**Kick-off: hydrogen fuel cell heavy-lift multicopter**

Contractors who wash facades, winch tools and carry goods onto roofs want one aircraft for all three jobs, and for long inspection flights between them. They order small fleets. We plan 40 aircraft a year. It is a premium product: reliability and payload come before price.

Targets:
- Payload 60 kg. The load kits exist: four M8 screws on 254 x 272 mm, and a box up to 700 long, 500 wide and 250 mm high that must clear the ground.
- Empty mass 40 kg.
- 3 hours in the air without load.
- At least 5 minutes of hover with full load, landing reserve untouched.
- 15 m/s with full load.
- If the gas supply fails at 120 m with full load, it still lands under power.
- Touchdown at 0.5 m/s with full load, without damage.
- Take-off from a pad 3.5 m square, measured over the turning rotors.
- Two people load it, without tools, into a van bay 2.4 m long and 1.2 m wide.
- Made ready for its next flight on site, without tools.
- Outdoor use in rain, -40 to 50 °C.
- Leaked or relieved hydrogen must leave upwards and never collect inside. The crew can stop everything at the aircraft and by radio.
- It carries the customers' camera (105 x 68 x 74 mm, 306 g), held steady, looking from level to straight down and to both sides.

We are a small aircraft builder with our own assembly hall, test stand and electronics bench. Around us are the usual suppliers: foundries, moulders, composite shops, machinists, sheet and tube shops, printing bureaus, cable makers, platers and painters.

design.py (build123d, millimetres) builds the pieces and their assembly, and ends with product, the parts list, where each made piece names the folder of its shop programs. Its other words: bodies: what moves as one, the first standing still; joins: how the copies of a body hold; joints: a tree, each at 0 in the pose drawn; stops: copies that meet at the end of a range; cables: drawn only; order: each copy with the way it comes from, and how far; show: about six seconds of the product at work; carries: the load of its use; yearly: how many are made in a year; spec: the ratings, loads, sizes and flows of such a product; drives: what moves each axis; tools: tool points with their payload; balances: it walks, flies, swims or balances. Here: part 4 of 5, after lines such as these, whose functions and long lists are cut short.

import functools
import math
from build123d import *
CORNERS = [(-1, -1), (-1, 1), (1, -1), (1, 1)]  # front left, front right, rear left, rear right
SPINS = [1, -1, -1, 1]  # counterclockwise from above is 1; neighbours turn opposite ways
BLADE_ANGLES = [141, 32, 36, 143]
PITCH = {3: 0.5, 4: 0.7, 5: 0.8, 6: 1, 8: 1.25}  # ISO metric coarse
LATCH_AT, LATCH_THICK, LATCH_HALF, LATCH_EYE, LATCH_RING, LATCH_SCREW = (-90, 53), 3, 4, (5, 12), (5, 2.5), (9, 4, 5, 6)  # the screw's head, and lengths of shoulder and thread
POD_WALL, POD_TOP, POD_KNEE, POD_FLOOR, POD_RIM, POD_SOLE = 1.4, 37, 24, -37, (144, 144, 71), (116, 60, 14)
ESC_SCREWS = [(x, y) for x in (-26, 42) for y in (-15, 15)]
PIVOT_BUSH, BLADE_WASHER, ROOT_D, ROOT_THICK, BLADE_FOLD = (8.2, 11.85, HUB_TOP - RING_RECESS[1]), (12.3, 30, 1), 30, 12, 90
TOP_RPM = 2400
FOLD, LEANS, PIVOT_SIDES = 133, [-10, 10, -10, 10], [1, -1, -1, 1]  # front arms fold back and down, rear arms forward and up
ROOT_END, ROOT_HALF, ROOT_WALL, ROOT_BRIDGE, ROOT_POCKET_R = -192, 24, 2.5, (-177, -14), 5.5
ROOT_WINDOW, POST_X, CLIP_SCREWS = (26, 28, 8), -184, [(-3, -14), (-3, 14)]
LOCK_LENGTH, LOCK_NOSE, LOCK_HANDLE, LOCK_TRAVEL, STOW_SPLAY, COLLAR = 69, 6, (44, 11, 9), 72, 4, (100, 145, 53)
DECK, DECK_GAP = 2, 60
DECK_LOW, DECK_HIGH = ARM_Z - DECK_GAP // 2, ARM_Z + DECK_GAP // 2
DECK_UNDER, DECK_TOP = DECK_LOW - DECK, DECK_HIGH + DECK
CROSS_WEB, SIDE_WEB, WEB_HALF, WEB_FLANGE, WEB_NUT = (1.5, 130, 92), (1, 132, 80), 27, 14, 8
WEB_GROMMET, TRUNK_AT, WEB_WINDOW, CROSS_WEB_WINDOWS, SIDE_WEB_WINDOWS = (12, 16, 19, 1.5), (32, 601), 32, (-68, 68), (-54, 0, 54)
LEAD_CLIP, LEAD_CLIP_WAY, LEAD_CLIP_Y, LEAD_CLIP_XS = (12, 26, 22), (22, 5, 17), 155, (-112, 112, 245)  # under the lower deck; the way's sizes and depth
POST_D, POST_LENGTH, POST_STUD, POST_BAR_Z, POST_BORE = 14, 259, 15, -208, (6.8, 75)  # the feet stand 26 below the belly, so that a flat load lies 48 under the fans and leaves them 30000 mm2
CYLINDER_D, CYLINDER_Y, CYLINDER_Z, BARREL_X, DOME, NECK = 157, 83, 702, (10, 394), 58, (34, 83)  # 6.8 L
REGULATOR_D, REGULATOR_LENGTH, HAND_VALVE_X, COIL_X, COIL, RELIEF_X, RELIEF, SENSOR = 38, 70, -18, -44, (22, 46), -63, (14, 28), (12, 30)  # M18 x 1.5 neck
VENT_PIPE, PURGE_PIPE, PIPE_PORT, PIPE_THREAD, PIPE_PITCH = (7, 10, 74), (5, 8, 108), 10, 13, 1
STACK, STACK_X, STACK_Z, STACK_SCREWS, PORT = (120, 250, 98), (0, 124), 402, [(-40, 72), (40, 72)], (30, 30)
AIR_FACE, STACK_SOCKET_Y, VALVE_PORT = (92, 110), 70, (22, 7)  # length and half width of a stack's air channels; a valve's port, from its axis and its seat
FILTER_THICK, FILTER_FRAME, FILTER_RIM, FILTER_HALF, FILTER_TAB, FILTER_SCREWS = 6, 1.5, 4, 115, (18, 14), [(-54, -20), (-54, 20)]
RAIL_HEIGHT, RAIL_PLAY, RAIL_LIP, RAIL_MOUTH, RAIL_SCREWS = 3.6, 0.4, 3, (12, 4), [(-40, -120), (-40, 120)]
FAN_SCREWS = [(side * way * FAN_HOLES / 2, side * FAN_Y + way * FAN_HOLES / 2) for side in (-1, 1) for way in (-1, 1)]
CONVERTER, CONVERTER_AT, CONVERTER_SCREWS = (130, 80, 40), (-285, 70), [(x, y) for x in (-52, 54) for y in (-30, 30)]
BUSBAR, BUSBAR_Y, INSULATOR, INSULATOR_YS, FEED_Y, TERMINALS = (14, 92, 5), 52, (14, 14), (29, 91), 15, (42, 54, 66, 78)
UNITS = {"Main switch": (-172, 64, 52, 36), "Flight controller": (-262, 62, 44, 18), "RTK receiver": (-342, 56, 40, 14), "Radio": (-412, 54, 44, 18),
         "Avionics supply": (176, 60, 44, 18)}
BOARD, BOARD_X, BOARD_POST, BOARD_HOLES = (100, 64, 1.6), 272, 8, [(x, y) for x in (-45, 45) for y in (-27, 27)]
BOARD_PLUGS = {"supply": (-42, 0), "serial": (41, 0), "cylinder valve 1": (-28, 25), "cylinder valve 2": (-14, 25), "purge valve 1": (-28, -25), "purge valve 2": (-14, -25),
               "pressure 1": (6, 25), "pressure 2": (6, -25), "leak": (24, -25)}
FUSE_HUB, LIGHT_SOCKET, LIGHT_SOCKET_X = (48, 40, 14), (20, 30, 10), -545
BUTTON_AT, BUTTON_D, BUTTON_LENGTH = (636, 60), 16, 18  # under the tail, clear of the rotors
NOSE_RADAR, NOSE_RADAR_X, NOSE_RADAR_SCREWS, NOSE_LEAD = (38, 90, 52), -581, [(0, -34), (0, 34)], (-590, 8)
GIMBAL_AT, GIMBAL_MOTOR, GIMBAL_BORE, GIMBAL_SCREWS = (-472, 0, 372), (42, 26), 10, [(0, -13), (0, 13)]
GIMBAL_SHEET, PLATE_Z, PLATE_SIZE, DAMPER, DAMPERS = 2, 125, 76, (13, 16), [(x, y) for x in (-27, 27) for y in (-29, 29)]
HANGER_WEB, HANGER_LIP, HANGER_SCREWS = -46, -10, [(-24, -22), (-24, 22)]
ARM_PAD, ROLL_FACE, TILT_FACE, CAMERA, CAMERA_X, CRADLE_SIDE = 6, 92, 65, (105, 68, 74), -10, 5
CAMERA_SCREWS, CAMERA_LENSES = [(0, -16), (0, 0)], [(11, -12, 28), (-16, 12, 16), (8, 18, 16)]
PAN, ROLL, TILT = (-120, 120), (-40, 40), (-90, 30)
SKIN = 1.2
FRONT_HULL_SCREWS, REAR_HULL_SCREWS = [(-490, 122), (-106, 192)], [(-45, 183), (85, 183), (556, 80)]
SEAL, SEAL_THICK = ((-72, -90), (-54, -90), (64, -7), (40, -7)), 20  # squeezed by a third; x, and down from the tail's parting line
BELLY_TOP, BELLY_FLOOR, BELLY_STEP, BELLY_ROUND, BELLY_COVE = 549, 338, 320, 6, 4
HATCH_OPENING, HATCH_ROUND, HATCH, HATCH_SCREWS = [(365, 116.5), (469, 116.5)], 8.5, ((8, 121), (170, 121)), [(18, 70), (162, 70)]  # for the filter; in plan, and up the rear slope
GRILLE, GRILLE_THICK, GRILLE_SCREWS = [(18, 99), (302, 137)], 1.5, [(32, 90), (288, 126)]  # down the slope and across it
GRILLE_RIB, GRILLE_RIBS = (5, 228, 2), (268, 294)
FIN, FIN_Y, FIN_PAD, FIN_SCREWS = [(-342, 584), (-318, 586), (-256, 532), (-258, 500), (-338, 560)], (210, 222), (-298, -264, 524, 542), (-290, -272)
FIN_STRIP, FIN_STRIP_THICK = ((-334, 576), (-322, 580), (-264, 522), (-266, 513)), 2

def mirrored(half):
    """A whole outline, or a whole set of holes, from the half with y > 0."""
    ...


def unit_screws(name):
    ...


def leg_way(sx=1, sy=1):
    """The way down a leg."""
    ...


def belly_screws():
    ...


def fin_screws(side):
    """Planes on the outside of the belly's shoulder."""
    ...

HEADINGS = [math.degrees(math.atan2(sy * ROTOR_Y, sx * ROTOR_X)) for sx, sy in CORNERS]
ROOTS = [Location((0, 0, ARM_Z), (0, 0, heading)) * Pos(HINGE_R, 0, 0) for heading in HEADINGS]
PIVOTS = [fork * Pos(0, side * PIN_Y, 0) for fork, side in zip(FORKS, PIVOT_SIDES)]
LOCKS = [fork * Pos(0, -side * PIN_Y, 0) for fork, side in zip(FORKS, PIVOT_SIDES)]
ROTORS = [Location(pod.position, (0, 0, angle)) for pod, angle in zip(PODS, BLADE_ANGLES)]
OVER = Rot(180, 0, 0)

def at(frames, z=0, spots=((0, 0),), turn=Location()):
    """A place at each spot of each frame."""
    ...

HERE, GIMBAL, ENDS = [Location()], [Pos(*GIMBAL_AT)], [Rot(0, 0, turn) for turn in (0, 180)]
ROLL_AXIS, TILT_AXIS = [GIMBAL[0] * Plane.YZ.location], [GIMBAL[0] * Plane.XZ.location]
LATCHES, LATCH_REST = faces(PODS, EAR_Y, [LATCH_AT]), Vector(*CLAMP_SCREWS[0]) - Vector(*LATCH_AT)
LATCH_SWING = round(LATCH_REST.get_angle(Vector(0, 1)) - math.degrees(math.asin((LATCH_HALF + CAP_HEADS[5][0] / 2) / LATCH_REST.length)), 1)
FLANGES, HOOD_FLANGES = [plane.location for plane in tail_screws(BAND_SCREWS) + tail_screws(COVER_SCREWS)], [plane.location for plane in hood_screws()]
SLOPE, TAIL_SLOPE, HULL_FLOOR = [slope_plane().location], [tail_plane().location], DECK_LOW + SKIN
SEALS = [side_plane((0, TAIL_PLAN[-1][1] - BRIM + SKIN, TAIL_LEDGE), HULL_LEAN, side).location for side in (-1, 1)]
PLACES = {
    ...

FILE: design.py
    "Hood nut plate": at(HOOD_FLANGES, -SKIN, turn=OVER),
    "Hull screw, nylon patch": at(HERE, HULL_FLOOR, mirrored(FRONT_HULL_SCREWS) + mirrored(REAR_HULL_SCREWS)),
    "Cheek seal": [SEALS[0], SEALS[1] * Pos(0, 0, SEAL_THICK) * OVER],
    "Belly standoff": at(HERE, DECK_LOW, mirrored(belly_screws()), OVER),
    "Belly screw, nylon patch": at(HERE, BELLY_TOP - SKIN, mirrored(belly_screws()), OVER),
    "Intake grille": SLOPE,
    "Grille rib": at(SLOPE, GRILLE_THICK, [(x, 0) for x in GRILLE_RIBS]),
    "Filter hatch": TAIL_SLOPE,
    "Hatch screw": at(TAIL_SLOPE, GRILLE_THICK, mirrored(HATCH_SCREWS)),
    "Hatch nut plate": at(TAIL_SLOPE, -SKIN, mirrored(HATCH_SCREWS), Rot(180, 0, 90)),
    "Grille screw": at(SLOPE, GRILLE_THICK, mirrored(GRILLE_SCREWS)),
    "Grille nut": at(SLOPE, -SKIN, mirrored(GRILLE_SCREWS), OVER),
    "Fin screw": at([plane.location for side in (-1, 1) for plane in fin_screws(side)], -SKIN, turn=OVER),
    "Fin light": [Plane.XZ.offset(y).location for y in (FIN_Y[1], -FIN_Y[1] - FIN_STRIP_THICK)],
    # gimbal
    "Grommet": at(HERE, DECK_UNDER, [GIMBAL_AT[:2]]),
    "Gimbal hanger": GIMBAL,
    "Hanger nut": at(GIMBAL, DECK_UNDER - GIMBAL_AT[2] - GIMBAL_SHEET, HANGER_SCREWS, OVER),
    "Hanger screw, thread lock": at(GIMBAL, DECK_LOW - GIMBAL_AT[2], HANGER_SCREWS),
    "Damper nut": at(GIMBAL, PLATE_Z + 2 * GIMBAL_SHEET + DAMPER[1], DAMPERS),
    "Gimbal damper": at(GIMBAL, PLATE_Z + GIMBAL_SHEET, DAMPERS),
    "Gimbal plate": at(GIMBAL, PLATE_Z),
    "Damper screw, thread lock": at(GIMBAL, PLATE_Z, DAMPERS, OVER),
    **dict.fromkeys(("Gimbal motor case", "Gimbal motor output"), at(GIMBAL, PLATE_Z, turn=OVER) + at(ROLL_AXIS, ROLL_FACE, turn=OVER) + at(TILT_AXIS, TILT_FACE, turn=OVER)),

    "Pan motor screw, thread lock": at(GIMBAL, PLATE_Z + GIMBAL_SHEET, GIMBAL_SCREWS),
    "Pan arm screw, thread lock": at(GIMBAL, PLATE_Z - GIMBAL_MOTOR[1] - ARM_PAD, GIMBAL_SCREWS, OVER) + at(ROLL_AXIS, ROLL_FACE + ARM_PAD, GIMBAL_SCREWS),
    "Roll arm screw, thread lock": at(ROLL_AXIS, ROLL_FACE - GIMBAL_MOTOR[1] - ARM_PAD, GIMBAL_SCREWS, OVER) + at(TILT_AXIS, TILT_FACE + ARM_PAD, GIMBAL_SCREWS),
    "Camera screw, nylon patch": at(TILT_AXIS, CAMERA[1] / 2 + 2, GIMBAL_SCREWS, OVER) + at(GIMBAL, -CAMERA[2] / 2 - 4, CAMERA_SCREWS, OVER),
    **dict.fromkeys(("Pan arm", "Roll arm", "Camera cradle", "Camera"), GIMBAL),
    "Zoom lens": at(ROLL_AXIS, CAMERA_X - CAMERA[0] / 2 + 3, [CAMERA_LENSES[0][:2]], OVER),
    "Wide lens": at(ROLL_AXIS, CAMERA_X - CAMERA[0] / 2 + 3, [lens[:2] for lens in CAMERA_LENSES[1:]], OVER),
}

# ================================================================ the product
HARD_ALLOY, ALLOY, SHEET, STAINLESS = "aluminium 7075-T6", "aluminium 6061-T6", "aluminium 5052-H32", "stainless steel 303"
HARD_STAINLESS = "stainless steel 420"  # clinch nuts and standoffs must be harder than the 7075 decks
PLATED = "black zinc steel"
MARINE_STEEL = "stainless steel 316"  # where a bolt passes through carbon; set with sealant
MOTOR_KIT = "frameless sensorless outrunner motor kit 146: wound stator 136 x 25 with 36 teeth and rotor ring with 42 magnets, 45 rpm/V, 76 V 180 A"
TOUGH_STEEL = "alloy steel 42CrMo4"  # turned as sold, at 30 HRC
BLACK, BLACK_PLASTIC, DARK, CARBON, BLADE, FOAM = "#202022 anodised", "#1e1e20 plastic", "#343436 plastic", "#19191b plastic", "#48484a plastic", "#2e2e30 rubber"
WHITE, SILVER, CYAN, PURPLE = "white plastic", "aluminium", "#20f0e8 plastic", "#7a3f96 plastic"


def made(folder, material, finish, **more):
    return {"folder": folder, "material": material, "finish": finish, **more}


def standard(name, **more):
    return {"bought": name, **more}


def bought(name, finish, material, grams, **more):
    return {"bought": name, "finish": finish, "material": material, "grams": grams, **more}


def xyz(vector):
    return [round(value, 4) for value in Vector(vector)]


def point(frame, x=0, y=0, z=0):
    return xyz((frame * Pos(x, y, z)).position)


def way(frame, x=0, y=0, z=1):
    return xyz((frame * Pos(x, y, z)).position - frame.position)


def tapped(size, start, end, spots=((0, 0),), plane=Plane.XY, pitch=None, male=False):
    return [{"male": male, "d": size, "pitch": pitch or PITCH[size], "from": point(plane.location, u, v, start), "to": point(plane.location, u, v, end)} for u, v in spots]


POST_SEAT = tapped(8, -DECK_GAP / 2, ROOT_BRIDGE[1], [(POST_X, 0)])
STACK_THREADS = [*tapped(4, 0, 12, FAN_SCREWS), *tapped(3, STACK[2], STACK[2] - 8, FILTER_SCREWS + RAIL_SCREWS),
                 *[thread for y in (-STACK[1] / 2, STACK[1] / 2) for size, spots, pitch in ((4, STACK_SCREWS, None), (10, [PORT], 1))
                   for thread in tapped(size, y, y - math.copysign(10, y), spots, Plane.XZ, pitch)]]
THUMB_SCREW = bought("captive knurled thumb screw M3 x 7 with spring washer", BLACK, "aluminium 6061-T6", 2, threads=tapped(3, 0, -7, male=True))
PIECES = {
    "Lower deck": made("lower_deck", HARD_ALLOY, BLACK),
    "Upper deck": made("upper_deck", HARD_ALLOY, BLACK),
    "Drip shield": made("drip_shield", "PET", "clear"),
    "Root block A": made("root_block_a", HARD_ALLOY, BLACK, threads=POST_SEAT),
    "Root block B": made("root_block_b", HARD_ALLOY, BLACK, threads=POST_SEAT),
    "Root dowel": standard("ISO2338 6x12"),
    "Leg beam": made("leg_beam", ALLOY, BLACK),
    "Lower deck screw, thread lock": standard("ISO7380 M5x10", finish=PLATED),
    "Upper deck screw, thread lock": standard("ISO7380 M5x10", finish=PLATED),
    "Cross web": made("cross_web", SHEET, BLACK),
    "Side web": made("side_web", SHEET, BLACK),
    "Cross web nut": standard("CLINCH M4"),
    "Side web nut": standard("CLINCH M4"),
    "Web grommet": bought("rubber grommet 12 x 16 for 1.5 mm sheet", "black rubber", "rubber EPDM", 1),
    "Web bolt": standard("ISO7380 M5x12", finish=PLATED),
    "Web bolt nut": standard("ISO7040 M5"),
    "Tab screw, thread lock": standard("ISO7380 M5x10", finish=PLATED),
    "Lower web screw, thread lock": standard("ISO7380 M4x6", finish=PLATED),
    "Upper web screw, thread lock": standard("ISO7380 M4x6", finish=PLATED),
    "Lead clip": bought("self-adhesive latching stand-off clip for leads, 22 x 5", BLACK_PLASTIC, "PA6", 2),
    "Deck pillar": bought("hexagon spacer M4 x 60, aluminium", BLACK, "aluminium 6061-T6", 6, threads=tapped(4, 0, 10) + tapped(4, DECK_GAP, DECK_GAP - 10)),
    "Lower pillar screw, thread lock": standard("ISO7380 M4x8", finish=PLATED),
    "Upper pillar screw, thread lock": standard("ISO7380 M4x8", finish=PLATED),
    "Deck nut": standard("CLINCH M4", material=HARD_STAINLESS, finish=HARD_STAINLESS),
    "Hull nut": standard("CLINCH M3", material=HARD_STAINLESS, finish=HARD_STAINLESS),
    "Payload post": made("payload_post", HARD_ALLOY, BLACK, threads=tapped(8, POST_STUD, 2.5, male=True)),
    "Stack buffer": made("stack_buffer", "rubber EPDM", "black rubber"),
    "Bay wall": made("bay_wall", "ABS", BLACK_PLASTIC),
    "Bay wall screw, nylon patch": standard("ISO7380 M3x8", finish=PLATED),
    "Leg frame": made("leg_frame", ALLOY, BLACK),
    "Leg socket A": made("leg_socket_a", ALLOY, BLACK),
    "Leg socket B": made("leg_socket_b", ALLOY, BLACK),
    "Socket screw, thread lock": standard("ISO4762 M5x16", finish=PLATED),
    "Socket stay screw, thread lock": standard("ISO7380 M5x10", finish=PLATED),
    "Leg bolt": standard("ISO4762 M5x45", finish=PLATED),
    "Leg nut": standard("ISO7040 M5"),
    "Skid sleeve": made("skid_sleeve", "foam", FOAM),
    "Skid ring": made("skid_ring", "rubber EPDM", "#2f6fd0 rubber"),
    "Skid cuff": made("skid_cuff", "foam", FOAM),
    "Tee": made("tee", "PA12", BLACK_PLASTIC),
    "Tee screw": standard("ISO4762 M4x20", finish=PLATED),
    "Tee nut": standard("ISO10511 M4"),
    "Front crossbar": made("front_crossbar", ALLOY, BLACK),
    "Rear crossbar": made("rear_crossbar", ALLOY, BLACK),
    "Crossbar bolt": standard("ISO4762 M4x30", finish=PLATED),
    "Crossbar nut": standard("ISO10511 M4"),
    "Tongue": made("tongue", HARD_ALLOY, BLACK),
    "Hinge bush": bought("flanged plain bush 10 x 12 x 9, bronze", "phosphor bronze", "phosphor bronze", 4),
    "Hinge ring": standard("ORING 18x1.4", material="rubber EPDM"),
    "Cable liner": made("cable_liner", "PA12", BLACK_PLASTIC),
    "Lead bush": bought("split rubber strain-relief bush 28 with flange, for a flat loom 16 x 6", "black rubber", "rubber EPDM", 8),
    "Hinge pin": made("hinge_pin", TOUGH_STEEL, "nickel"),
    "Hinge pin clip": standard("DIN6799 8", finish=PLATED),
    "Lock pin": bought("self-locking ball lock pin 10 x 58, tapered nose, aluminium T-handle", STAINLESS, "stainless steel 420", 54),
    "Arm tube A": bought("roll-wrapped carbon tube 50 x 47 x 775 with a glass ply outside each end, drilled for -10 degrees", CARBON, "carbon fibre", 275),
    "Arm tube B": bought("roll-wrapped carbon tube 50 x 47 x 775 with a glass ply outside each end, drilled for +10 degrees", CARBON, "carbon fibre", 275),
    "Arm collar": bought("adhesive-lined heat-shrink sleeve 50 x 45", DARK, "rubber", 10),
    "Tube rivet": bought("blind rivet 4 x 8, stainless", MARINE_STEEL, MARINE_STEEL, 1, set=True),
    "Tube bolt": standard("ISO4762 M4x65", material=MARINE_STEEL, finish=MARINE_STEEL),
    "Tube nut": standard("ISO10511 M4", material=MARINE_STEEL, finish=MARINE_STEEL),
    "Front left clip bracket": made("front_left_clip_bracket", "PA12", BLACK_PLASTIC),
    "Front right clip bracket": made("front_right_clip_bracket", "PA12", BLACK_PLASTIC),
    "Rear left clip bracket": made("rear_left_clip_bracket", "PA12", BLACK_PLASTIC),
    "Rear right clip bracket": made("rear_right_clip_bracket", "PA12", BLACK_PLASTIC),
    "Clip bracket screw, thread lock": standard("ISO4762 M5x20", finish=PLATED),
    "Arm clip": bought("plastic-coated spring clip for 50 mm tube, 24 x 1", BLACK_PLASTIC, "spring steel", 27, flexible=True),
    "Arm clip screw": standard("TAPPING 4.2x13"),
    "Motor mount": made("motor_mount", HARD_ALLOY, BLACK),
    "Clamp screw, thread lock": standard("ISO4762 M5x20", finish=PLATED),
    "Rotor latch": made("rotor_latch", HARD_ALLOY, BLACK),
    "Latch ring": standard("ORING 5x2.5", material="rubber EPDM"),
    "Latch screw, thread lock": bought("shoulder screw 5 x 5, M4", PLATED, "bolt steel 23MnB4", 3, threads=tapped(4, -LATCH_SCREW[2], -sum(LATCH_SCREW[2:]), male=True)),
    "Motor base": made("motor_base", ALLOY, BLACK),
    "Motor screw, thread lock": standard("ISO4762 M6x16", finish=PLATED),
    "Motor stator": bought(MOTOR_KIT, "copper", "electrical steel M270-35A", 1100),
    "Bearing outer ring": standard("BEARING 6003"),
    "Bearing inner ring": standard("BEARING 6003"),
    "Outer spacer": made("outer_spacer", ALLOY, ALLOY),
    "Inner spacer": made("inner_spacer", HARD_ALLOY, HARD_ALLOY),
    "Motor shaft": made("motor_shaft", TOUGH_STEEL, "nickel"),
    "Shaft nut, thread lock": standard("ISO4035 M16x1.5"),
    "Rotor cap": made("rotor_cap", ALLOY, SILVER),
    "Magnet ring": bought(MOTOR_KIT, SILVER, "mild steel S235", 455),
    "Propeller hub": made("propeller_hub", HARD_ALLOY, BLACK),
    "Hub plate": made("hub_plate", HARD_ALLOY, BLACK),
    "Hub screw, thread lock": standard("ISO4762 M5x40", finish=PLATED),
    "Pivot bush": made("pivot_bush", TOUGH_STEEL, "nickel"),
    "Friction ring": standard("ORING 14x3", material="rubber EPDM"),
    "Blade washer": made("blade_washer", "acetal (POM)", BLACK_PLASTIC),
    "Pivot screw, thread lock": standard("ISO4762 M8x30", finish=PLATED),
    "Blade CW": bought("carbon folding propeller blade 54 x 24 inch with bonded stainless eye, clockwise", BLADE, "carbon fibre", 250),
    "Blade CCW": bought("carbon folding propeller blade 54 x 24 inch with bonded stainless eye, counterclockwise", BLADE, "carbon fibre", 250),
    "Pod cover": made("pod_cover", "PA12", BLACK_PLASTIC),
    "Pod screw, thread lock": standard("ISO4762 M3x8", finish=PLATED),
    "Speed controller": bought("potted sensorless speed controller 18S 180 A, CAN, with lamp output", DARK, "aluminium 6061-T6", 245, threads=tapped(3, POD_FLOOR + POD_WALL, POD_FLOOR + POD_WALL + 7, ESC_SCREWS)),
    "Controller screw, thread lock": standard("ISO7380 M3x6", finish=PLATED),
    "Pod lamp": bought("self-adhesive LED navigation lamp 5 V 1 W", "white plastic", "PC", 5),
    "Lamp lens": made("lamp_lens", "resin", PURPLE),
    "Hydrogen cylinder": bought("type 4 hydrogen cylinder 6.8 L 35 MPa, neck M18 x 1.5", CARBON, "carbon fibre", 2750, threads=tapped(18, -NECK[1], 22 - NECK[1], plane=Plane.YZ, pitch=1.5)),
    "Regulator": bought("hydrogen cylinder valve and two-stage regulator 35 MPa to 60 kPa, 60 L/min, with normally closed solenoid 12 V 3 W, hand valve, fill coupling, pressure sensor, "
                        "thermal relief 110 C and burst disc to a vent port M10 x 1, and push-in outlet for 8 mm tube", SILVER, "titanium grade 2", 290,
                        threads=tapped(18, 0, 18, plane=Plane.YZ, pitch=1.5, male=True) + tapped(VENT_PIPE[1], RELIEF[1], RELIEF[1] - PIPE_PORT, [(RELIEF_X, 0)], pitch=PIPE_PITCH)),
    "Hose tee": bought("push-in tee for 8 mm tube, with 8 mm plug-in stem on the run, FKM seals", BLACK_PLASTIC, "PBT-GF30", 12),
    "Parking socket": bought("self-adhesive blind holder for two parked plugs", DARK, "PC", 3),
    "Vent pipe": made("vent_pipe", MARINE_STEEL, MARINE_STEEL, threads=tapped(VENT_PIPE[1], 0, PIPE_THREAD, pitch=PIPE_PITCH, male=True)),
    "Vent cap": bought("blow-off rain plug for a 7 mm bore", "white rubber", "rubber EPDM", 1),
    "Vent grommet": bought("soft grommet 10 x 16 for 1.2 mm sheet", "white rubber", "rubber EPDM", 1),
    "Vent blank": bought("blind grommet 16 for 1.2 mm sheet", "white rubber", "rubber EPDM", 1),
    "Cradle": made("cradle", "PA12", BLACK_PLASTIC),
    "Cradle insert": standard("INSERT M4x6"),
    "Cradle screw, thread lock": standard("ISO7380 M4x10", finish=PLATED),
    "Cylinder strap": made("cylinder_strap", "stainless steel 304", "stainless steel 304"),
    "Strap liner": bought("self-adhesive EPDM sponge tape 20 x 6", FOAM, "foam", 8),
    "Saddle liner": bought("self-adhesive EPDM sponge tape 20 x 6, 150 long", FOAM, "foam", 3),
    "Dome liner": bought("self-adhesive EPDM sponge tape 12 x 6, 45 long", FOAM, "foam", 1),
    "Strap washer": made("strap_washer", SHEET, SHEET),
    "Strap screw": bought("knurled thumb screw M4 x 10 with spring washer", STAINLESS, STAINLESS, 8, threads=tapped(4, 0, -10, male=True)),
    "Leak sensor": bought("self-adhesive hydrogen leak sensor 5 V 0.2 W", DARK, "PC", 8),
    "Battery": bought("lithium battery pack 18S 66.6 V 5 Ah 333 Wh, 25 C (50 C for 10 s), charged at 2 C, with balancer, thermistors, CAN battery management and keyed socket",
                      "#30455f plastic", "PC", 1815),
    "Lift battery": bought("lithium battery pack 18S 66.6 V 9 Ah 600 Wh, 15 C (30 C for 10 s), in a rigid sleeve, with balancer, thermistors, CAN battery management and keyed socket",
                           "#30455f plastic", "PC", 2900),
    "Battery collar": made("battery_collar", "PA12", BLACK_PLASTIC),
    "Battery plug": bought("keyed two-pole battery plug 250 A for 16 mm2, with two data pins", "#d8a800 plastic", "PA6", 34),
    "Battery tray": made("battery_tray", SHEET, BLACK),
    "Tray nut": standard("CLINCH M4"),
    "Tray screw, thread lock": standard("ISO7380 M5x12", finish=PLATED),
    "Battery holder": made("battery_holder", SHEET, SHEET),
    "Battery pad": made("battery_pad", "foam", FOAM),
    "Holder screw, thread lock": standard("ISO7380 M4x8", finish=PLATED),
    "Fuel cell stack": bought("open-cathode hydrogen fuel cell stack 2.25 kW, 39 to 60 V, with temperature sensor and shrouded keyed socket behind an 80 A fuse", "#6d7278 paint",
                              "titanium grade 2", 1880, threads=STACK_THREADS),
    "Stack plug": bought("keyed latching two-pole plug 90 A for 10 mm2", BLACK_PLASTIC, "PA6", 14),
    "Stack bracket": made("stack_bracket", SHEET, SHEET),
    "Bracket nut": standard("CLINCH M4"),
    "Bracket screw, thread lock": standard("ISO7380 M4x8", finish=PLATED),
    "Stack screw, thread lock": standard("ISO7380 M4x10", finish=PLATED),
    "Inlet valve": bought("normally closed solenoid inlet valve 12 V 2 W, M10 x 1, push-in port for 8 mm tube", STAINLESS, "stainless steel 316", 50, threads=tapped(10, 0, -8, pitch=1, male=True)),
    "Purge valve": bought("normally closed solenoid purge valve 12 V 2 W, M10 x 1, outlet M8 x 1", STAINLESS, "stainless steel 316", 50,
                          threads=tapped(10, 0, -8, pitch=1, male=True) + tapped(PURGE_PIPE[1], VALVE_PORT[0], VALVE_PORT[0] - PIPE_PORT, [(0, VALVE_PORT[1])], Plane.YZ, PIPE_PITCH)),
    "Purge pipe": made("purge_pipe", ALLOY, BLACK, threads=tapped(PURGE_PIPE[1], 0, PIPE_THREAD, pitch=PIPE_PITCH, male=True)),
    "Filter rails": made("filter_rails", "PA12", BLACK_PLASTIC),
    "Rail screw, nylon patch": standard("ISO7380 M3x10", finish=PLATED),
    "Filter frame": made("filter_frame", "ABS", BLACK_PLASTIC),
    "Intake filter": made("intake_filter", "foam", FOAM),
    "Filter screw": THUMB_SCREW,
    "Fan duct": made("fan_duct", "PA12", BLACK_PLASTIC),
    "Stack fan": bought("high-pressure axial fan 120 x 38, 48 V 67 W, 4 m3/min at 430 Pa, speed-controlled", BLACK_PLASTIC, "PBT-GF30", 300),
    "Fan guard": made("fan_guard", SHEET, "#808284 paint"),
    "Fan screw, thread lock": standard("ISO4762 M4x70", finish=PLATED),
    "Converter": bought("fuel cell boost converter 2.3 kW, 39-60 V in, 60-75 V out, current set over CAN, with stack controller, 48 V fan and 12 V valve outputs", DARK,
                        "aluminium 6061-T6", 440, threads=tapped(4, 0, -10, CONVERTER_SCREWS)),
    "Converter screw, thread lock": standard("ISO7380 M4x8", finish=PLATED),
    "Busbar": made("busbar", "copper", "copper"),
    "Bus tray": made("bus_tray", "PA12", BLACK_PLASTIC),
    "Bus lid": made("bus_lid", "PA12", BLACK_PLASTIC),
    "Bus lid screw": standard("TAPPING 2.9x9.5"),
    "CAN hub": bought("self-adhesive CAN hub, five keyed ports", DARK, "PC", 9),
    "Insulator": bought("standoff insulator 14 x 14, M5", "#b0281e plastic", "PBT-GF30", 5, threads=tapped(5, 0, 6.5) + tapped(5, INSULATOR[1], INSULATOR[1] - 6.5)),
    "Insulator screw, thread lock": standard("ISO7380 M5x8", finish=PLATED),
    "Busbar screw, thread lock": standard("ISO7380 M5x10", finish=PLATED),
    "Cable lug": bought("sleeved crimp cable lug 35 mm2, M6", "copper", "copper", 14),
    "Lug screw, thread lock": standard("ISO7380 M6x8", finish=PLATED),
    "Arm socket": bought("shrouded keyed 6 mm power socket 180 A, M5 tab", "#b0281e plastic", "copper", 7),
    "Arm plug": bought("keyed latching 6 mm power plug 180 A for 10 mm2", "#b0281e plastic", "copper", 5),
    "Terminal screw, thread lock": standard("ISO7380 M5x8", finish=PLATED),
    "Main switch": bought("solid-state main switch 80 V 300 A (500 A for 10 s) with precharge, current sensor, two stop inputs, "
                          "five fused supply inputs and a 5 A fused auxiliary output", DARK, "aluminium 6061-T6", 210, threads=tapped(3, 0, 7.5, unit_screws("Main switch"))),
    "Flight controller": bought("flight controller 12 V 3 W with two diode-coupled supply inputs, three damped inertial units, CAN", DARK, "aluminium 6061-T6", 70, threads=tapped(3, 0, 7.5, unit_screws("Flight controller"))),
    "RTK receiver": bought("dual-antenna RTK receiver 12 V 2 W", DARK, "aluminium 6061-T6", 40, threads=tapped(3, 0, 7.5, unit_screws("RTK receiver"))),
    "Radio": bought("control and video radio 12 V 6 W, with stop output", DARK, "aluminium 6061-T6", 60, threads=tapped(3, 0, 7.5, unit_screws("Radio"))),
    "Avionics supply": bought("potted twin step-down converter 50-80 V to 12 V 3 A and 12 V 10 A, each fused", DARK, "aluminium 6061-T6", 85, threads=tapped(3, 0, 7.5, unit_screws("Avionics supply"))),
    "Avionics screw, thread lock": standard("ISO7380 M3x8", finish=PLATED),
    "Fuse hub": bought("self-adhesive 12 V and data hub, twelve keyed outputs with self-resetting fuses", DARK, "PC", 27),
    "Light socket": bought("self-adhesive keyed socket block 12 V, three ways", DARK, "PC", 5),
    "Gas control board": made("gas_control_board", "FR4", "green plastic"),
    "Board standoff": standard("STANDOFF M3x8", material=HARD_STAINLESS, finish=HARD_STAINLESS),
    "Board screw, thread lock": standard("ISO7380 M3x6", finish=PLATED),
    "Power button": bought("piezo power and stop button 16 mm, IP68, without moving parts", BLACK, "aluminium 6061-T6", 9, threads=tapped(BUTTON_D, 0, BUTTON_LENGTH, pitch=1, male=True)),
    "Button nut, nylon patch": bought("panel nut M16 x 1", SILVER, "aluminium 6061-T6", 1, threads=tapped(BUTTON_D, 0, 3, pitch=1)),
    "Satellite antenna": bought("self-adhesive multiband low-profile GNSS antenna", BLACK_PLASTIC, "PC", 25),
    "Radio antenna": bought("self-adhesive dual-band dipole antenna", BLACK_PLASTIC, "PC", 8),
    "Nose radar": bought("77 GHz obstacle radar 12 V 3 W, CAN", DARK, "PBT-GF30", 130, threads=tapped(4, 0, -10, NOSE_RADAR_SCREWS)),
    "Nose radar screw, nylon patch": standard("ISO7380 M4x10", finish=PLATED),
    "Hood": made("hood", "ASA", WHITE),
    "Vent band": made("vent_band", "ASA", BLACK_PLASTIC),
    "Rear cover": made("rear_cover", "ASA", WHITE),
    "Front hull": made("front_hull", "ASA", "#d0d2d4 plastic"),
    "Rear hull": made("rear_hull", "ASA", "#909294 plastic"),
    "Belly": made("belly", "ASA", "#808284 plastic"),
    "Left fin": made("left_fin", "PA12", BLACK_PLASTIC),
    "Right fin": made("right_fin", "PA12", BLACK_PLASTIC),
    "Nose light": bought("self-adhesive flexible LED strip 8 x 13, 12 V 3 W", CYAN, "PVC", 45),
    "Left light": bought("self-adhesive flexible LED strip 8 x 13, 12 V 2.5 W, left", CYAN, "PVC", 38),
    "Right light": bought("self-adhesive flexible LED strip 8 x 13, 12 V 2.5 W, right", CYAN, "PVC", 38),
    "Cover screw": THUMB_SCREW,
    "Cover nut plate": bought("bonded nut plate M3, 16 x 6", STAINLESS, "stainless steel 304", 1, threads=tapped(3, 0, 4)),
    "Hood screw": THUMB_SCREW,
    "Hood nut plate": bought("bonded nut plate M3, 16 x 6", STAINLESS, "stainless steel 304", 1, threads=tapped(3, 0, 4)),
    "Hull screw, nylon patch": standard("ISO7380 M3x6", finish=PLATED),
    "Cheek seal": made("cheek_seal", "foam", FOAM),
    "Belly standoff": standard("STANDOFF M4x6", material=HARD_STAINLESS, finish=HARD_STAINLESS),
    "Belly screw, nylon patch": standard("ISO7380 M4x6", finish=PLATED),
    "Intake grille": made("intake_grille", "ABS", BLACK_PLASTIC),
    "Grille rib": made("grille_rib", "ABS", BLACK_PLASTIC),
    "Filter hatch": made("filter_hatch", "ABS", "#808284 plastic"),
    "Hatch screw": THUMB_SCREW,
    "Hatch nut plate": bought("bonded nut plate M3, 16 x 6", STAINLESS, "stainless steel 304", 1, threads=tapped(3, 0, 4)),
    "Grille screw": standard("ISO7380 M3x8", finish=PLATED),
    "Grille nut": bought("bonded self-locking nut plate M3, 16 x 6", STAINLESS, "stainless steel 304", 1, threads=tapped(3, 0, 4)),
    "Fin screw": standard("TAPPING 2.9x9.5"),
    "Fin light": bought("self-adhesive flexible LED strip, 12 V 0.5 W", CYAN, "PVC", 3),
    "Grommet": bought("rubber grommet 10 x 14 for 2 mm sheet", "black rubber", "rubber EPDM", 1),
    "Gimbal hanger": made("gimbal_hanger", SHEET, BLACK),
    "Hanger nut": standard("CLINCH M4"),
    "Damper nut": standard("CLINCH M3"),
    "Hanger screw, thread lock": standard("ISO7380 M4x8", finish=PLATED),
    "Gimbal damper": bought("rubber isolator 13 x 16, M3 male and female", "black rubber", "rubber NR", 4, threads=tapped(3, 0, 6) + tapped(3, DAMPER[1], DAMPER[1] + 5, male=True)),
    "Gimbal plate": made("gimbal_plate", SHEET, BLACK),
    "Damper screw, thread lock": standard("ISO7380 M3x6", finish=PLATED),
    "Gimbal motor case": bought("direct-drive gimbal motor 42 x 26, 12 V 0.3 N m, hollow shaft, with magnetic encoder and driver", DARK, "aluminium 6061-T6", 55, threads=tapped(3, 0, 6, GIMBAL_SCREWS)),
    "Gimbal motor output": bought("direct-drive gimbal motor 42 x 26, 12 V 0.3 N m, hollow shaft, with magnetic encoder and driver", DARK, "aluminium 6061-T6", 40, threads=tapped(3, GIMBAL_MOTOR[1], GIMBAL_MOTOR[1] - 6, GIMBAL_SCREWS)),
    "Pan motor screw, thread lock": standard("ISO7380 M3x6", finish=PLATED),
    "Pan arm screw, thread lock": standard("ISO7380 M3x10", finish=PLATED),
    "Roll arm screw, thread lock": standard("ISO7380 M3x10", finish=PLATED),
    "Camera screw, nylon patch": standard("ISO7380 M3x8", finish=PLATED),
    "Pan arm": made("pan_arm", "PA12", BLACK_PLASTIC),
    "Roll arm": made("roll_arm", "PA12", BLACK_PLASTIC),
    "Camera cradle": made("camera_cradle", "PA12", BLACK_PLASTIC),
    "Camera": bought("three-lens zoom and thermal camera 12 V 6 W", "#5a5a5c plastic", "PC", 300, threads=tapped(3, -CAMERA[2] / 2, 7 - CAMERA[2] / 2, CAMERA_SCREWS)),
    "Zoom lens": bought("three-lens zoom and thermal camera 12 V 6 W", PURPLE, "glass", 4),
    "Wide lens": bought("three-lens zoom and thermal camera 12 V 6 W", PURPLE, "glass", 1),
}


def copies(piece, k=0, shares=1):
    """The names of a piece's copies, or of the k-th of its equal shares."""
    count = len(PLACES[piece]) // shares
    return [f"{piece}-{n + 1}" for n in range(k * count, (k + 1) * count)]


def of_arm(k, *pieces):
    return [name for piece in pieces for name in copies(piece, k, 4)]


def all_of(*pieces):
    return [name for piece in pieces for name in copies(piece)]


def place_of(name):
    piece, number = name.rsplit("-", 1)
    return PLACES[piece][int(number) - 1]


def put(names, travel=30, local=(0, 0, 1)):
    """Steps that bring copies in along a direction of their own, one step for each way that this points."""
    steps = {}
    for name in copies(names) if isinstance(names, str) else names:
        steps.setdefault(tuple(way(place_of(name), *local)), []).append(name)
    return [{"put": together, "from": list(direction), "travel": travel} for direction, together in steps.items()]


def group(name, first, *steps):
    return [{"group": name, "steps": [{"put": [first]}, *[step for some in steps for step in some]]}]


def bring(name, direction, travel):
    return [{"put": [f"@{name}"], "from": list(direction), "travel": travel}]


def pairs(first, second, how):
    """Joins each copy of first to its share of the copies of second."""
    a, b = (copies(names) if isinstance(names, str) else names for names in (first, second))
    return [[name, b[n * len(b) // len(a)], how] for n, name in enumerate(a)]


UP, DOWN, OUT, IN = (0, 0, 1), (0, 0, -1), (1, 0, 0), (-1, 0, 0)
ARM_NAMES = ["front left", "front right", "rear left", "rear right"]
ROOT_NAMES = [f"Root block {'AB'[k % 2]}-{k // 2 + 1}" for k in range(4)]
TUBE_NAMES = [f"Arm tube {'AB'[k % 2]}-{k // 2 + 1}" for k in range(4)]
CLIP_NAMES = copies("Arm clip")
SOCKET_NAMES = ["Leg socket A-1", "Leg socket B-1", "Leg socket B-2", "Leg socket A-2"]
BLADE_NAMES = copies("Blade CCW")[:2] + copies("Blade CW") + copies("Blade CCW")[2:]
CASES, OUTPUTS = copies("Gimbal motor case"), copies("Gimbal motor output")

BODIES = {"frame": ["Lower deck-1"],
          "pan": [OUTPUTS[0], CASES[1], *all_of("Pan arm", "Pan arm screw, thread lock")],
          "roll": [OUTPUTS[1], CASES[2], *all_of("Roll arm", "Roll arm screw, thread lock")],
          "camera": [OUTPUTS[2], *all_of("Camera cradle", "Camera", "Camera screw, nylon patch", "Zoom lens", "Wide lens")]}
JOINTS = [{"name": name, "type": "hinge", "on": on, "moves": moves, "at": list(GIMBAL_AT), "axis": axis, "range": list(span)} for name, on, moves, axis, span in
          (("camera pan", "frame", "pan", [0, 0, 1], PAN), ("camera roll", "pan", "roll", [1, 0, 0], ROLL), ("camera tilt", "roll", "camera", [0, 1, 0], TILT))]
DRIVES = [{"joint": joint["name"], "by": [case, output], "rated": 0.15, "peak": 0.3, "speed": 60} for joint, case, output in zip(JOINTS, CASES, OUTPUTS)]
STOPS = []


def stowed(k):
    """Rotor latched and blades folded side by side: outward on a front arm, along the tube and clear of the hood on a rear arm."""
    turn = ((HEADINGS[k] + 90 * CORNERS[k][0] - BLADE_ANGLES[k]) * SPINS[k] + STOW_SPLAY) % 360
    name = ARM_NAMES[k]
    return {f"{name} rotor": round(turn, 2), f"{name} latch": LATCH_SWING, f"{name} blade 1": BLADE_FOLD, f"{name} blade 2": -BLADE_FOLD, f"{name} lock": LOCK_TRAVEL}


for k, name in enumerate(ARM_NAMES):
    BODIES[f"{name} arm"] = [TUBE_NAMES[k], *of_arm(k, "Tongue", "Hinge bush", "Hinge ring", "Cable liner", "Arm collar", "Tube rivet", "Tube bolt", "Tube nut", "Motor mount", "Clamp screw, thread lock", "Latch ring",
                                                    "Latch screw, thread lock", "Motor base", "Motor screw, thread lock", "Motor stator", "Bearing outer ring", "Outer spacer", "Pod cover",
                                                    "Pod screw, thread lock", "Speed controller", "Controller screw, thread lock", "Pod lamp", "Lamp lens")]
    BODIES[f"{name} rotor latch"] = of_arm(k, "Rotor latch")
    BODIES[f"{name} lock pin"] = of_arm(k, "Lock pin")
    BODIES[f"{name} propeller"] = of_arm(k, "Motor shaft", "Bearing inner ring", "Inner spacer", "Shaft nut, thread lock", "Rotor cap", "Magnet ring", "Propeller hub", "Hub plate", "Hub screw, thread lock", "Pivot bush",
                                         "Friction ring", "Blade washer", "Pivot screw, thread lock")
    before = {**stowed(k + 2), f"{ARM_NAMES[k + 2]} fold": FOLD} if k < 2 else {}
    # The lock pin's balls, which keep it in until its button is pressed, are not drawn; the clip's mouth springs open for the tube, but is drawn at rest
    JOINTS += [{"name": f"{name} lock", "type": "slide", "on": "frame", "moves": f"{name} lock pin", "at": point(LOCKS[k]), "axis": way(LOCKS[k]), "range": [0, LOCK_TRAVEL], "comes_out": True},
               {"name": f"{name} fold", "type": "hinge", "on": "frame", "moves": f"{name} arm", "at": point(PIVOTS[k]), "axis": way(PIVOTS[k], z=PIVOT_SIDES[k]), "range": [0, FOLD],
                "after": {**before, **stowed(k)}, "holds_by": of_arm(k, "Lock pin") + of_arm(k, "Hinge bush")[PIVOT_SIDES[k] > 0:][:1]},
               {"name": f"{name} rotor", "type": "hinge", "on": f"{name} arm", "moves": f"{name} propeller", "at": point(ROTORS[k]), "axis": [0, 0, SPINS[k]]},
               {"name": f"{name} latch", "type": "hinge", "on": f"{name} arm", "moves": f"{name} rotor latch", "at": point(LATCHES[k]), "axis": way(LATCHES[k], z=-1), "range": [0, LATCH_SWING],
                "after": {f"{name} rotor": stowed(k)[f"{name} rotor"]}, "holds_by": of_arm(k, "Latch ring", "Rotor latch")}]
    DRIVES.append({"joint": f"{name} rotor", "by": of_arm(k, "Motor stator", "Magnet ring"), "rated": 17, "peak": 35, "speed": TOP_RPM * 6})
    STOPS += [{"joint": f"{name} fold", "at": 0, "between": [f"Tongue-{k + 1}", ROOT_NAMES[k]]}, {"joint": f"{name} fold", "at": FOLD, "between": [TUBE_NAMES[k], CLIP_NAMES[k ^ 2]]},
              {"joint": f"{name} lock", "at": 0, "between": [f"Lock pin-{k + 1}", ROOT_NAMES[k]]},
              {"joint": f"{name} latch", "at": 0, "between": of_arm(k, "Rotor latch", "Clamp screw, thread lock")[:2]},
              {"joint": f"{name} latch", "at": LATCH_SWING, "between": of_arm(k, "Rotor latch", "Rotor cap")}]
    for n in (1, 2):
        blade = BLADE_NAMES[2 * k + n - 1]
        BODIES[f"{name} blade {n}"] = [blade]
        JOINTS.append({"name": f"{name} blade {n}", "type": "hinge", "on": f"{name} propeller", "moves": f"{name} blade {n}", "at": point(place_of(blade)), "axis": [0, 0, 1],
                       "range": [-BLADE_FOLD, BLADE_FOLD], "holds_by": [of_arm(k, "Blade washer")[2 * n - 1], blade]})
        STOPS += [{"joint": f"{name} blade {n}", "at": end, "between": [blade, f"Propeller hub-{k + 1}"]} for end in (-BLADE_FOLD, BLADE_FOLD)]

JOINS = [*pairs("Deck nut", "Upper deck", "press"), *pairs(all_of("Hull nut", "Belly standoff", "Board standoff"), "Lower deck", "press"),
         *pairs("Bracket nut", "Stack bracket", "press"), *pairs(all_of("Hanger nut", "Damper nut"), "Gimbal hanger", "press"), *pairs("Cradle insert", "Cradle", "press"),
         *pairs("Cover nut plate", "Rear hull", "glue"), *pairs("Hood nut plate", "Front hull", "glue"), *pairs("Grille nut", "Belly", "glue"), *pairs("Root dowel", ROOT_NAMES, "press"),
         *pairs("Cross web nut", "Cross web", "press"), *pairs("Side web nut", "Side web", "press"), *pairs("Web grommet", "Cross web", "snap"), *pairs("Tray nut", "Battery tray", "press"),
         *pairs("Lead clip", "Lower deck", "glue"), *pairs("Hatch nut plate", "Belly", "glue"), *pairs("Grille rib", "Intake grille", "glue"), *pairs("Stack plug", "Fuel cell stack", "press"),
         *pairs("Lead bush", ROOT_NAMES, "press"), *pairs("Cable liner", "Tongue", "glue"), *pairs("Arm plug", "Arm socket", "press"), *pairs("Battery plug", all_of("Battery", "Lift battery"), "press"),
         *pairs("Hose tee", "Regulator", "press"), *pairs("Parking socket", "Upper deck", "glue"), *pairs("Vent blank", "Hood", "snap"),
         *pairs("Battery collar", "Lift battery", "glue"),  # with elastic polyurethane adhesive
         *pairs("CAN hub", "Bus lid", "glue"), *pairs("Fuse hub", "RTK receiver", "glue"), *pairs("Light socket", "Front hull", "glue"), *pairs("Drip shield", "Upper deck", "glue"),
         *pairs("Saddle liner", "Cradle", "glue"), *pairs("Dome liner", "Cradle", "glue"), *pairs("Vent grommet", "Hood", "snap"), *pairs("Vent cap", "Vent pipe", "press"), *pairs("Skid ring", "Leg frame", "glue"),
         *pairs("Grommet", "Lower deck", "snap"), *pairs("Hinge bush", "Tongue", "press"), *pairs("Hinge pin clip", "Hinge pin", "snap"), *pairs(TUBE_NAMES, "Tongue", "glue"), *pairs("Arm collar", TUBE_NAMES, "glue"),
         *pairs("Motor mount", TUBE_NAMES, "clamp"), *pairs("Bearing outer ring", "Motor base", "press"), *pairs("Bearing inner ring", "Motor shaft", "press"),
         *pairs("Motor shaft", "Rotor cap", "press"), *pairs("Motor stator", "Motor base", "glue"), *pairs("Magnet ring", "Rotor cap", "glue"),
         *pairs("Pod lamp", "Pod cover", "glue"), *pairs("Lamp lens", "Pod cover", "glue"),
         *pairs("Tee", ["Leg frame-2", "Leg frame-1"] * 2, "clamp"), *pairs("Tee", all_of("Front crossbar", "Rear crossbar"), "clamp"),
         *pairs("Stack buffer", copies("Payload post")[2:], "glue"), *pairs("Skid cuff", "Leg frame", "glue"), *pairs("Strap liner", "Cylinder strap", "glue"), *pairs("Leak sensor", ["Cylinder strap-1"], "glue"),
         *pairs("Battery pad", ["Battery holder-1", "Battery-1"], "glue"), *pairs("Satellite antenna", ["Battery holder-1", "Cylinder strap-2"], "glue"), *pairs("Radio antenna", "Belly", "glue"),
         *pairs(all_of("Nose light", "Left light", "Right light"), "Hood", "glue"), *pairs("Fin light", all_of("Left fin", "Right fin"), "glue"),
         *pairs("Cheek seal", "Rear hull", "glue"), *pairs("Intake filter", "Filter frame", "glue"),
         *pairs(all_of("Zoom lens", "Wide lens"), "Camera", "glue")]  # the camera is bought with its lenses in it


def frame_steps():
    roots = [step for k, name in enumerate(ARM_NAMES) for step in
             group(f"{name} root", ROOT_NAMES[k], put(of_arm(k, "Root dowel"), 12)) + bring(f"{name} root", UP, 30)]
    webs = []
    for n in (0, 1):
        webs += [*group(f"cross web {n + 1}", f"Cross web-{n + 1}", put(copies("Cross web nut", n, 2), 8), put(copies("Web grommet", n, 2), 6)), *bring(f"cross web {n + 1}", UP, 70),
                 *group(f"side web {n + 1}", f"Side web-{n + 1}", put(copies("Side web nut", n, 2), 8)), *bring(f"side web {n + 1}", UP, 70)]
    return [{"put": ["Lower deck-1"]}, *put("Belly standoff", 10, DOWN), *put("Board standoff", 12, DOWN), *put("Hull nut", 8), *put("Grommet", 6), *roots, *put("Leg beam"), *put("Lower deck screw, thread lock"),
            *webs, *put("Web bolt", 15), *put("Web bolt nut", 10), *put("Tab screw, thread lock", 12), *put("Lower web screw, thread lock"), *put("Lead clip"),
            *put("Deck pillar"), *put("Lower pillar screw, thread lock"), *put("Bus tray"), *put("Insulator"), *put("Insulator screw, thread lock"), *put("Busbar"), *put("Busbar screw, thread lock"),
            *put("Cable lug"), *put("Lug screw, thread lock"), *put("Arm socket"), *put("Terminal screw, thread lock"), *put("Bus lid", 30, DOWN), *put("Bus lid screw"), *put("CAN hub"),
            *put(all_of(*UNITS)), *put("Avionics screw, thread lock"), *put("Fuse hub"), *put("Gas control board"), *put("Board screw, thread lock"),
            *put("Converter", 30, DOWN), *put("Converter screw, thread lock"), *put("Payload post", 30, DOWN), *put("Stack buffer", 200, DOWN)]

def stack_steps():
    brackets = [step for n in (0, 1) for step in group(f"stack bracket {n + 1}", f"Stack bracket-{n + 1}", put(copies("Bracket nut", n, 2), 8))]
    return [*brackets,
            *group("fuel cell", "Fuel cell stack-1", put("Filter rails", 10), put(["Fuel cell stack-2"], 30, DOWN), put("Rail screw, nylon patch", 12), bring("stack bracket 1", (0, 1, 0), 30),
                   bring("stack bracket 2", (0, -1, 0), 30), put("Stack screw, thread lock"), put("Inlet valve"), put("Purge valve"), put("Purge pipe"),
                   put("Fan duct", 30, DOWN), put("Stack fan", 30, DOWN), put("Fan guard", 40, DOWN), put("Fan screw, thread lock", 80)),
            *bring("fuel cell", DOWN, 270), *put("Bracket screw, thread lock"), *put("Stack plug", 12, IN),
            *group("upper deck", "Upper deck-1", put("Deck nut", 8)), *bring("upper deck", UP, 30), *put("Upper deck screw, thread lock"), *put("Upper web screw, thread lock"),
            *put("Upper pillar screw, thread lock"), *put("Drip shield"), *put("Bay wall", 100, (0, 1, 0)), *put("Bay wall screw, nylon patch")]


def belly_steps():
    """The filter goes in through the hatch, the way it is changed."""
    return [*group("belly", "Belly-1", put("Grille nut", 10), put("Hatch nut plate", 10), put("Radio antenna", 20), put("Intake grille"), put("Grille rib"), put("Grille screw"),
                   put("Left fin", 30, (0, -1, 0)), put("Right fin", 30, (0, 1, 0)), put("Fin screw", 15), put(["Fin light-1"]), put(["Fin light-2"], 30, DOWN)),
            *bring("belly", DOWN, 265), *put("Belly screw, nylon patch", 12),
            *group("filter", "Filter frame-1", put("Intake filter", 10)), {"put": ["@filter"], "path": [[250, 0, 0], [0, 0, -54], [420, 0, 0]]},
            {"put": copies("Filter screw"), "path": [[0, 0, 9], [100, 0, 0], [0, 0, -70], [340, 0, 0]]}, *put("Filter hatch"), *put("Hatch screw", 10)]


def gear_steps():
    steps = []
    for n, corners in enumerate(((1, 3), (0, 2))):
        frame = f"Leg frame-{n + 1}"
        threaded = [[{"put": [name], "along": frame}] for piece in ("Skid sleeve", "Skid ring", "Skid cuff") for name in copies(piece, n, 2)]
        fittings = [[{"put": [name], "from": xyz(-leg_way(*CORNERS[k])), "travel": travel}] for k in corners for name, travel in ((f"Tee-{k + 1}", 360), (SOCKET_NAMES[k], 60))]
        bolts = [put([f"{piece}-{k + 1}" for k in corners], 50) for piece in ("Leg bolt", "Leg nut")]
        steps += [*group(f"skid {n + 1}", frame, *threaded, *fittings, *bolts), *bring(f"skid {n + 1}", DOWN, 240)]
    return [*steps, *put("Socket screw, thread lock", 240), *put("Socket stay screw, thread lock")]


def crossbar_steps():
    return [*put("Front crossbar", 40, OUT), *put("Rear crossbar", 40, OUT), *put("Crossbar bolt", 35), *put("Crossbar nut", 10), *put("Tee screw"), *put("Tee nut", 10)]


def gimbal_steps():
    def motor(n):
        return [{"put": [CASES[n], OUTPUTS[n]], "from": way(place_of(CASES[n])), "travel": 5}]

    pan_screws, roll_screws, camera_screws = ([put(copies(piece, n, 2), 12) for n in (0, 1)] for piece in ("Pan arm screw, thread lock", "Roll arm screw, thread lock", "Camera screw, nylon patch"))
    return [*group("gimbal", "Gimbal plate-1", motor(0), put("Pan motor screw, thread lock"), put("Pan arm", 20, DOWN), pan_screws[0], motor(1), pan_screws[1], put("Roll arm", 20, IN), roll_screws[0],
                   motor(2), roll_screws[1], put("Camera cradle", 20, (0, 1, 0)), camera_screws[0], [{"put": all_of("Camera", "Zoom lens", "Wide lens"), "from": list(IN), "travel": 90}], camera_screws[1]),
            *group("gimbal hanger", "Gimbal hanger-1", put("Hanger nut", 8), put("Damper nut", 8), put("Gimbal damper", 20, DOWN), bring("gimbal", DOWN, 20), put("Damper screw, thread lock", 10)),
            *bring("gimbal hanger", IN, 120), *put("Hanger screw, thread lock")]


def hull_steps():
    return [*group("front hull", "Front hull-1", put("Hood nut plate", 8), put("Light socket")), *bring("front hull", UP, 150), *put(copies("Hull screw, nylon patch")[:4]),
            *put("Nose radar", 30, DOWN), *put("Nose radar screw, nylon patch"),
            *group("rear hull", "Rear hull-1", put("Cover nut plate", 8), put(["Cheek seal-1"]), put(["Cheek seal-2"], 30, DOWN), put("Power button", 25, DOWN), put("Button nut, nylon patch", 20)),
            *bring("rear hull", UP, 150), *put(copies("Hull screw, nylon patch")[4:])]


def top_steps():
    steps = [*group("battery tray", "Battery tray-1", put("Tray nut", 8)), *bring("battery tray", UP, 80), *put("Tray screw, thread lock"),
             *put(["Battery-1"]), *put(["Battery pad-2"]), *put(["Battery-2"], 90),
             *group("battery holder", "Battery holder-1", put(["Battery pad-1"], 90, DOWN)), *bring("battery holder", UP, 90), *put("Holder screw, thread lock")]
    for n in (0, 1):
        steps += [*group(f"cradle {n + 1}", f"Cradle-{n + 1}", put(copies("Cradle insert", n, 2), 10)), *bring(f"cradle {n + 1}", UP, 80), *put(copies("Cradle screw, thread lock", n, 2), 45)]
    steps += [*put("Saddle liner", 40), *put("Dome liner"), *put("Parking socket"),
              *group("cylinder", "Hydrogen cylinder-1", put("Regulator", 30, IN), put("Hose tee", 20, IN), put("Vent pipe"), put("Vent cap", 10)), *bring("cylinder", UP, 170),
              *group("lift battery", "Lift battery-1", put("Battery collar", 40, IN)), *bring("lift battery", UP, 170)]
    for n in (0, 1):
        steps += [*group(f"strap {n + 1}", f"Cylinder strap-{n + 1}", put([f"Strap liner-{n + 1}"], 130, DOWN)), *bring(f"strap {n + 1}", UP, 130)]
    steps += [*put("Strap washer"), *put("Strap screw"), *put("Leak sensor"), *put("Satellite antenna"), *put("Battery plug", 12, OUT),
              *group("hood", "Hood-1", put("Vent grommet", 6), put("Vent blank", 6), put("Nose light"), put("Left light"), put("Right light"))]
    for cover, screws in (("Vent band-1", copies("Cover screw")[:2]), ("Rear cover-1", copies("Cover screw")[2:]), ("@hood", copies("Hood screw"))):
        steps += [{"put": [cover], "from": list(UP), "travel": 250}, *put(screws, 10)]
    return steps


def arm_steps(k):
    name, outward = ARM_NAMES[k], way(ROOTS[k], *OUT)

    def fit(piece, *how, share=slice(None)):
        return put(of_arm(k, piece)[share], *how)

    lower, upper = ([{"put": list(rings), "from": list(DOWN), "travel": 55}] for rings in zip(of_arm(k, "Bearing inner ring"), of_arm(k, "Bearing outer ring")))
    blades = BLADE_NAMES[2 * k:2 * k + 2]
    plugs = [{"put": [plug], "path": [[15 * CORNERS[k][0], 0, 0], [0, -20 * side, 15], [0, 0, 60]]} for plug, side in zip(of_arm(k, "Arm plug"), (-1, 1))]
    return [*group(f"{name} bell", f"Rotor cap-{k + 1}", fit("Magnet ring", 20, DOWN), fit("Motor shaft", 80)),
            *group(f"{name} motor", f"Motor base-{k + 1}", upper, fit("Outer spacer", 45, DOWN), fit("Inner spacer", 45, DOWN), lower, fit("Motor stator", 40), bring(f"{name} bell", UP, 70),
                   fit("Shaft nut, thread lock", 15)),
            *group(f"{name} pod cover", f"Pod cover-{k + 1}", fit("Pod lamp", 30, OUT), fit("Lamp lens", 20, OUT), fit("Speed controller", 85), fit("Controller screw, thread lock")),
            *group(f"{name} pod", f"Motor mount-{k + 1}", bring(f"{name} motor", UP, 45), fit("Motor screw, thread lock", 20), bring(f"{name} pod cover", DOWN, 80), fit("Pod screw, thread lock", 60)),
            *group(f"{name} arm", f"Tongue-{k + 1}", fit("Hinge bush", 15), fit("Hinge ring", 5, DOWN, share=slice(1)), fit("Hinge ring", 5, share=slice(1, 2)), fit("Cable liner", 10, DOWN),
                   put([TUBE_NAMES[k]], 90, OUT), fit("Tube rivet", 12), fit("Arm collar", 720), bring(f"{name} pod", outward, 100), fit("Tube bolt", 70), fit("Tube nut", 15), fit("Clamp screw, thread lock"),
                   fit("Rotor latch", 10), fit("Latch ring", 10), fit("Latch screw, thread lock", 15)),
            *bring(f"{name} arm", outward, 40), *fit("Hinge pin", 66), *fit("Hinge pin clip", 14, IN), *fit("Lock pin", LOCK_TRAVEL), *plugs,
            {"put": of_arm(k, "Lead bush"), "path": [way(ROOTS[k], -12, 0, 0), [0, 0, 60]]},
            *put(f"{name.capitalize()} clip bracket", 10),
            *fit("Clip bracket screw, thread lock", 60), *fit("Arm clip", 10), *fit("Arm clip screw", 60),
            *fit("Propeller hub"), *fit("Pivot bush"), *fit("Friction ring"), *fit("Blade washer", share=slice(0, 4, 2)), *put(blades), *fit("Blade washer", share=slice(1, 4, 2)), *fit("Hub plate"),
            *fit("Hub screw, thread lock", 45), *fit("Pivot screw, thread lock", 35)]


def all_arms(joint, value, arms=range(4)):
    return {f"{ARM_NAMES[k]} {joint}": value for k in arms}


# ================================================================ cables and hoses
# Hydrogen: a normally closed solenoid in the cylinder's neck opens it to the regulator (60 kPa); a tee feeds the hose and inlet valve of each stack.
# With a second cylinder in place of the lift battery the tee comes out, each hose goes to its own regulator, and the two parked leads go to the second valve.
# Thermal relief and burst disc blow straight up through a steel pipe that is screwed into the valve and only passes the hood; the recoil, up to 310 N, presses the cylinder into its cradle.
# Each purge valve blows through a pipe of its own, which ends under the belly in the fans' stream.
# Stack rails, 39 to 60 V, 58 A each: fused socket to converter on 10 mm2. Each converter reads its stack's thermistor and drives its inlet valve (12 V) and two fans (48 V, 1.4 A each).
# At 50 C the four fans pass 0.27 m3/s against 400 Pa of grille, filter, channels and guard, which holds the stacks to 65 C and takes 270 W; at 20 C they take 20 W.
# Bus, 18S, 60 to 75.6 V, 200 A in loaded hover. All five sources lie behind the main switch, each on its own fuse: three batteries (16 mm2) and two converters (10 mm2).
# The converters give up to 2.15 kW each. Each battery tells them over CAN its current, charge and temperature; they give only what the rotors draw and 10 A (2 C at most) a battery on top,
# charge only between 5 and 45 C, taper off at 75 V (4.17 V a cell), and do not charge at all without a message.
# The batteries alone give 385 A, and over 500 A for 10 s; loaded hover takes up to 225 A. Their management warns in flight, and opens only on the ground.
# A loaded flight ends at 24 % of their charge: the 300 Wh that are left hold the full take-off mass for 80 s without hydrogen, and a descent at 3 m/s from 120 m takes 40.
# A 35 mm2 feed goes from the switch to the covered bars. Each speed controller (180 A peak) is plugged into them by 10 mm2, and into the CAN hub; it drives three phases and its pod's lamp (5 V).
# The flight controller reads the main switch's current sensor and holds the four rotors together to 460 A, which the batteries alone give for 10 s.
# The avionics supply hangs on the switch's 5 A output. Its 12 V 3 A rail feeds only the flight controller with its receiver; the controller has a second feed from the fuse hub.
# Its 12 V 10 A rail feeds the fuse hub, which has a fuse each for that feed, gas control board, radio, camera, three gimbal motors (1 A each, with their own drivers and encoders),
# the nose radar and the lights.
# Gas control board: two cylinder valves (0.25 A each) and two purge valves (0.17 A each), each on a fast 0.5 A fuse; inputs for two cylinder pressures and the leak sensor;
# serial line to the flight controller. Each kind of lead has a plug of its own: supply JST VH 2, cylinder valves XH 2, purge valves PH 2, pressures XH 3, leak sensor PH 3, serial line XH 4.
# Leads cross the webs in grommets, and hang in clips under the lower deck.
# Stopping: a leak shuts the cylinder, and the craft lands on the batteries. The button under the tail and the radio's stop output each have a lead of their own to the main switch;
# it cuts batteries and converters from rotors and avionics, and so shuts the cylinder too. The batteries are unplugged for filling, and charged through their own sockets.
# Signal leads end on the cases of the bought units, whose keyed plugs are not drawn; a lead of several cores is drawn as one cable
RED, WIRE, HOSE, CORD = "red rubber", "black rubber", "#3a78c8 plastic", "white rubber"
FEED_D, BATTERY_LEAD_D, POWER_D, STACK_LEAD_D, HOSE_D, CORD_D, SIGNAL_D, THIN_D = 10.5, 8.5, 6.5, 6, 8, 4, 3, 2
HARNESS_Z, FLANK_Z, TRUNK_PITCH = DECK_HIGH - 9, DECK_UNDER - LEAD_CLIP_WAY[2], 3.7
SWITCH_POLES, CONVERTER_POLES, CONVERTER_INLETS = (-22, -2), (32, 18), (-22, -12)  # plus and minus: along the switch, along a converter's top, and down its rear face
LIFT_POLES = ((10, -18), (10, -6))  # plus and minus of the lift battery, on the switch's lid
FLAT_X, PAIR_Z, WAVE_START, WAVE_STEP, WAVES = (-45, 90), -1.6, 185, 46, 10


def lead(d, finish, *route):
    """Straight runs with bends of 3.2 diameters. A body's name in the route holds for the points after it."""
    body, marks = "frame", []
    for step in route:
        if isinstance(step, str):
            body = step
        else:
            marks.append((body, Vector(*step)))
    ways = [(b - a).normalized() for (_, a), (_, b) in zip(marks, marks[1:])]
    through = []
    for (body, corner), before, after in zip(marks, [ways[0], *ways], [*ways, ways[-1]]):
        setback = 3.2 * d * math.tan(math.radians(before.get_angle(after)) / 2)
        ends = ((-setback, before), (setback, after)) if setback > 0.2 else ((0, before),)
        through += [[body, xyz(corner + heading * run), xyz(heading)] for run, heading in ends]
    return {"d": d, "finish": finish, "through": through}


def on(frame, *points):
    return [point(frame, *p) for p in points]


def unit(name, x=0, y=0, z=None):
    """A point on a box of the lower deck: on its lid, or z over the deck."""
    return UNITS[name][0] + x, y, DECK_LOW + (UNITS[name][3] if z is None else z)


def hub(x=0, y=0, z=FUSE_HUB[2]):
    """A point on the fuse hub."""
    return point(PLACES["Fuse hub"][0], x, y, z)


def rise(spot, z):
    return [spot, (*spot[:2], z)]


def plug(name, z):
    """Down from z into a plug of the gas control board."""
    x, y = BOARD_PLUGS[name]
    return rise((BOARD_X + x, y, DECK_UNDER + BOARD_POST + BOARD[2] + 6), z)[::-1]


def trunk(side, place, front=True):
    """Aft through the cross webs' grommets, in the middle of the bundle (place 0) or at one of six places round it, counted from the outside over the top."""
    (y, z), reach = TRUNK_AT, CROSS_WEB[1] + 14
    step = Vector(TRUNK_PITCH * (place > 0), 0).rotate(Axis.Z, 60 * (place - 1))
    return [(x, side * (y + step.X), z + step.Y) for x in (-reach if front else -60, reach)]
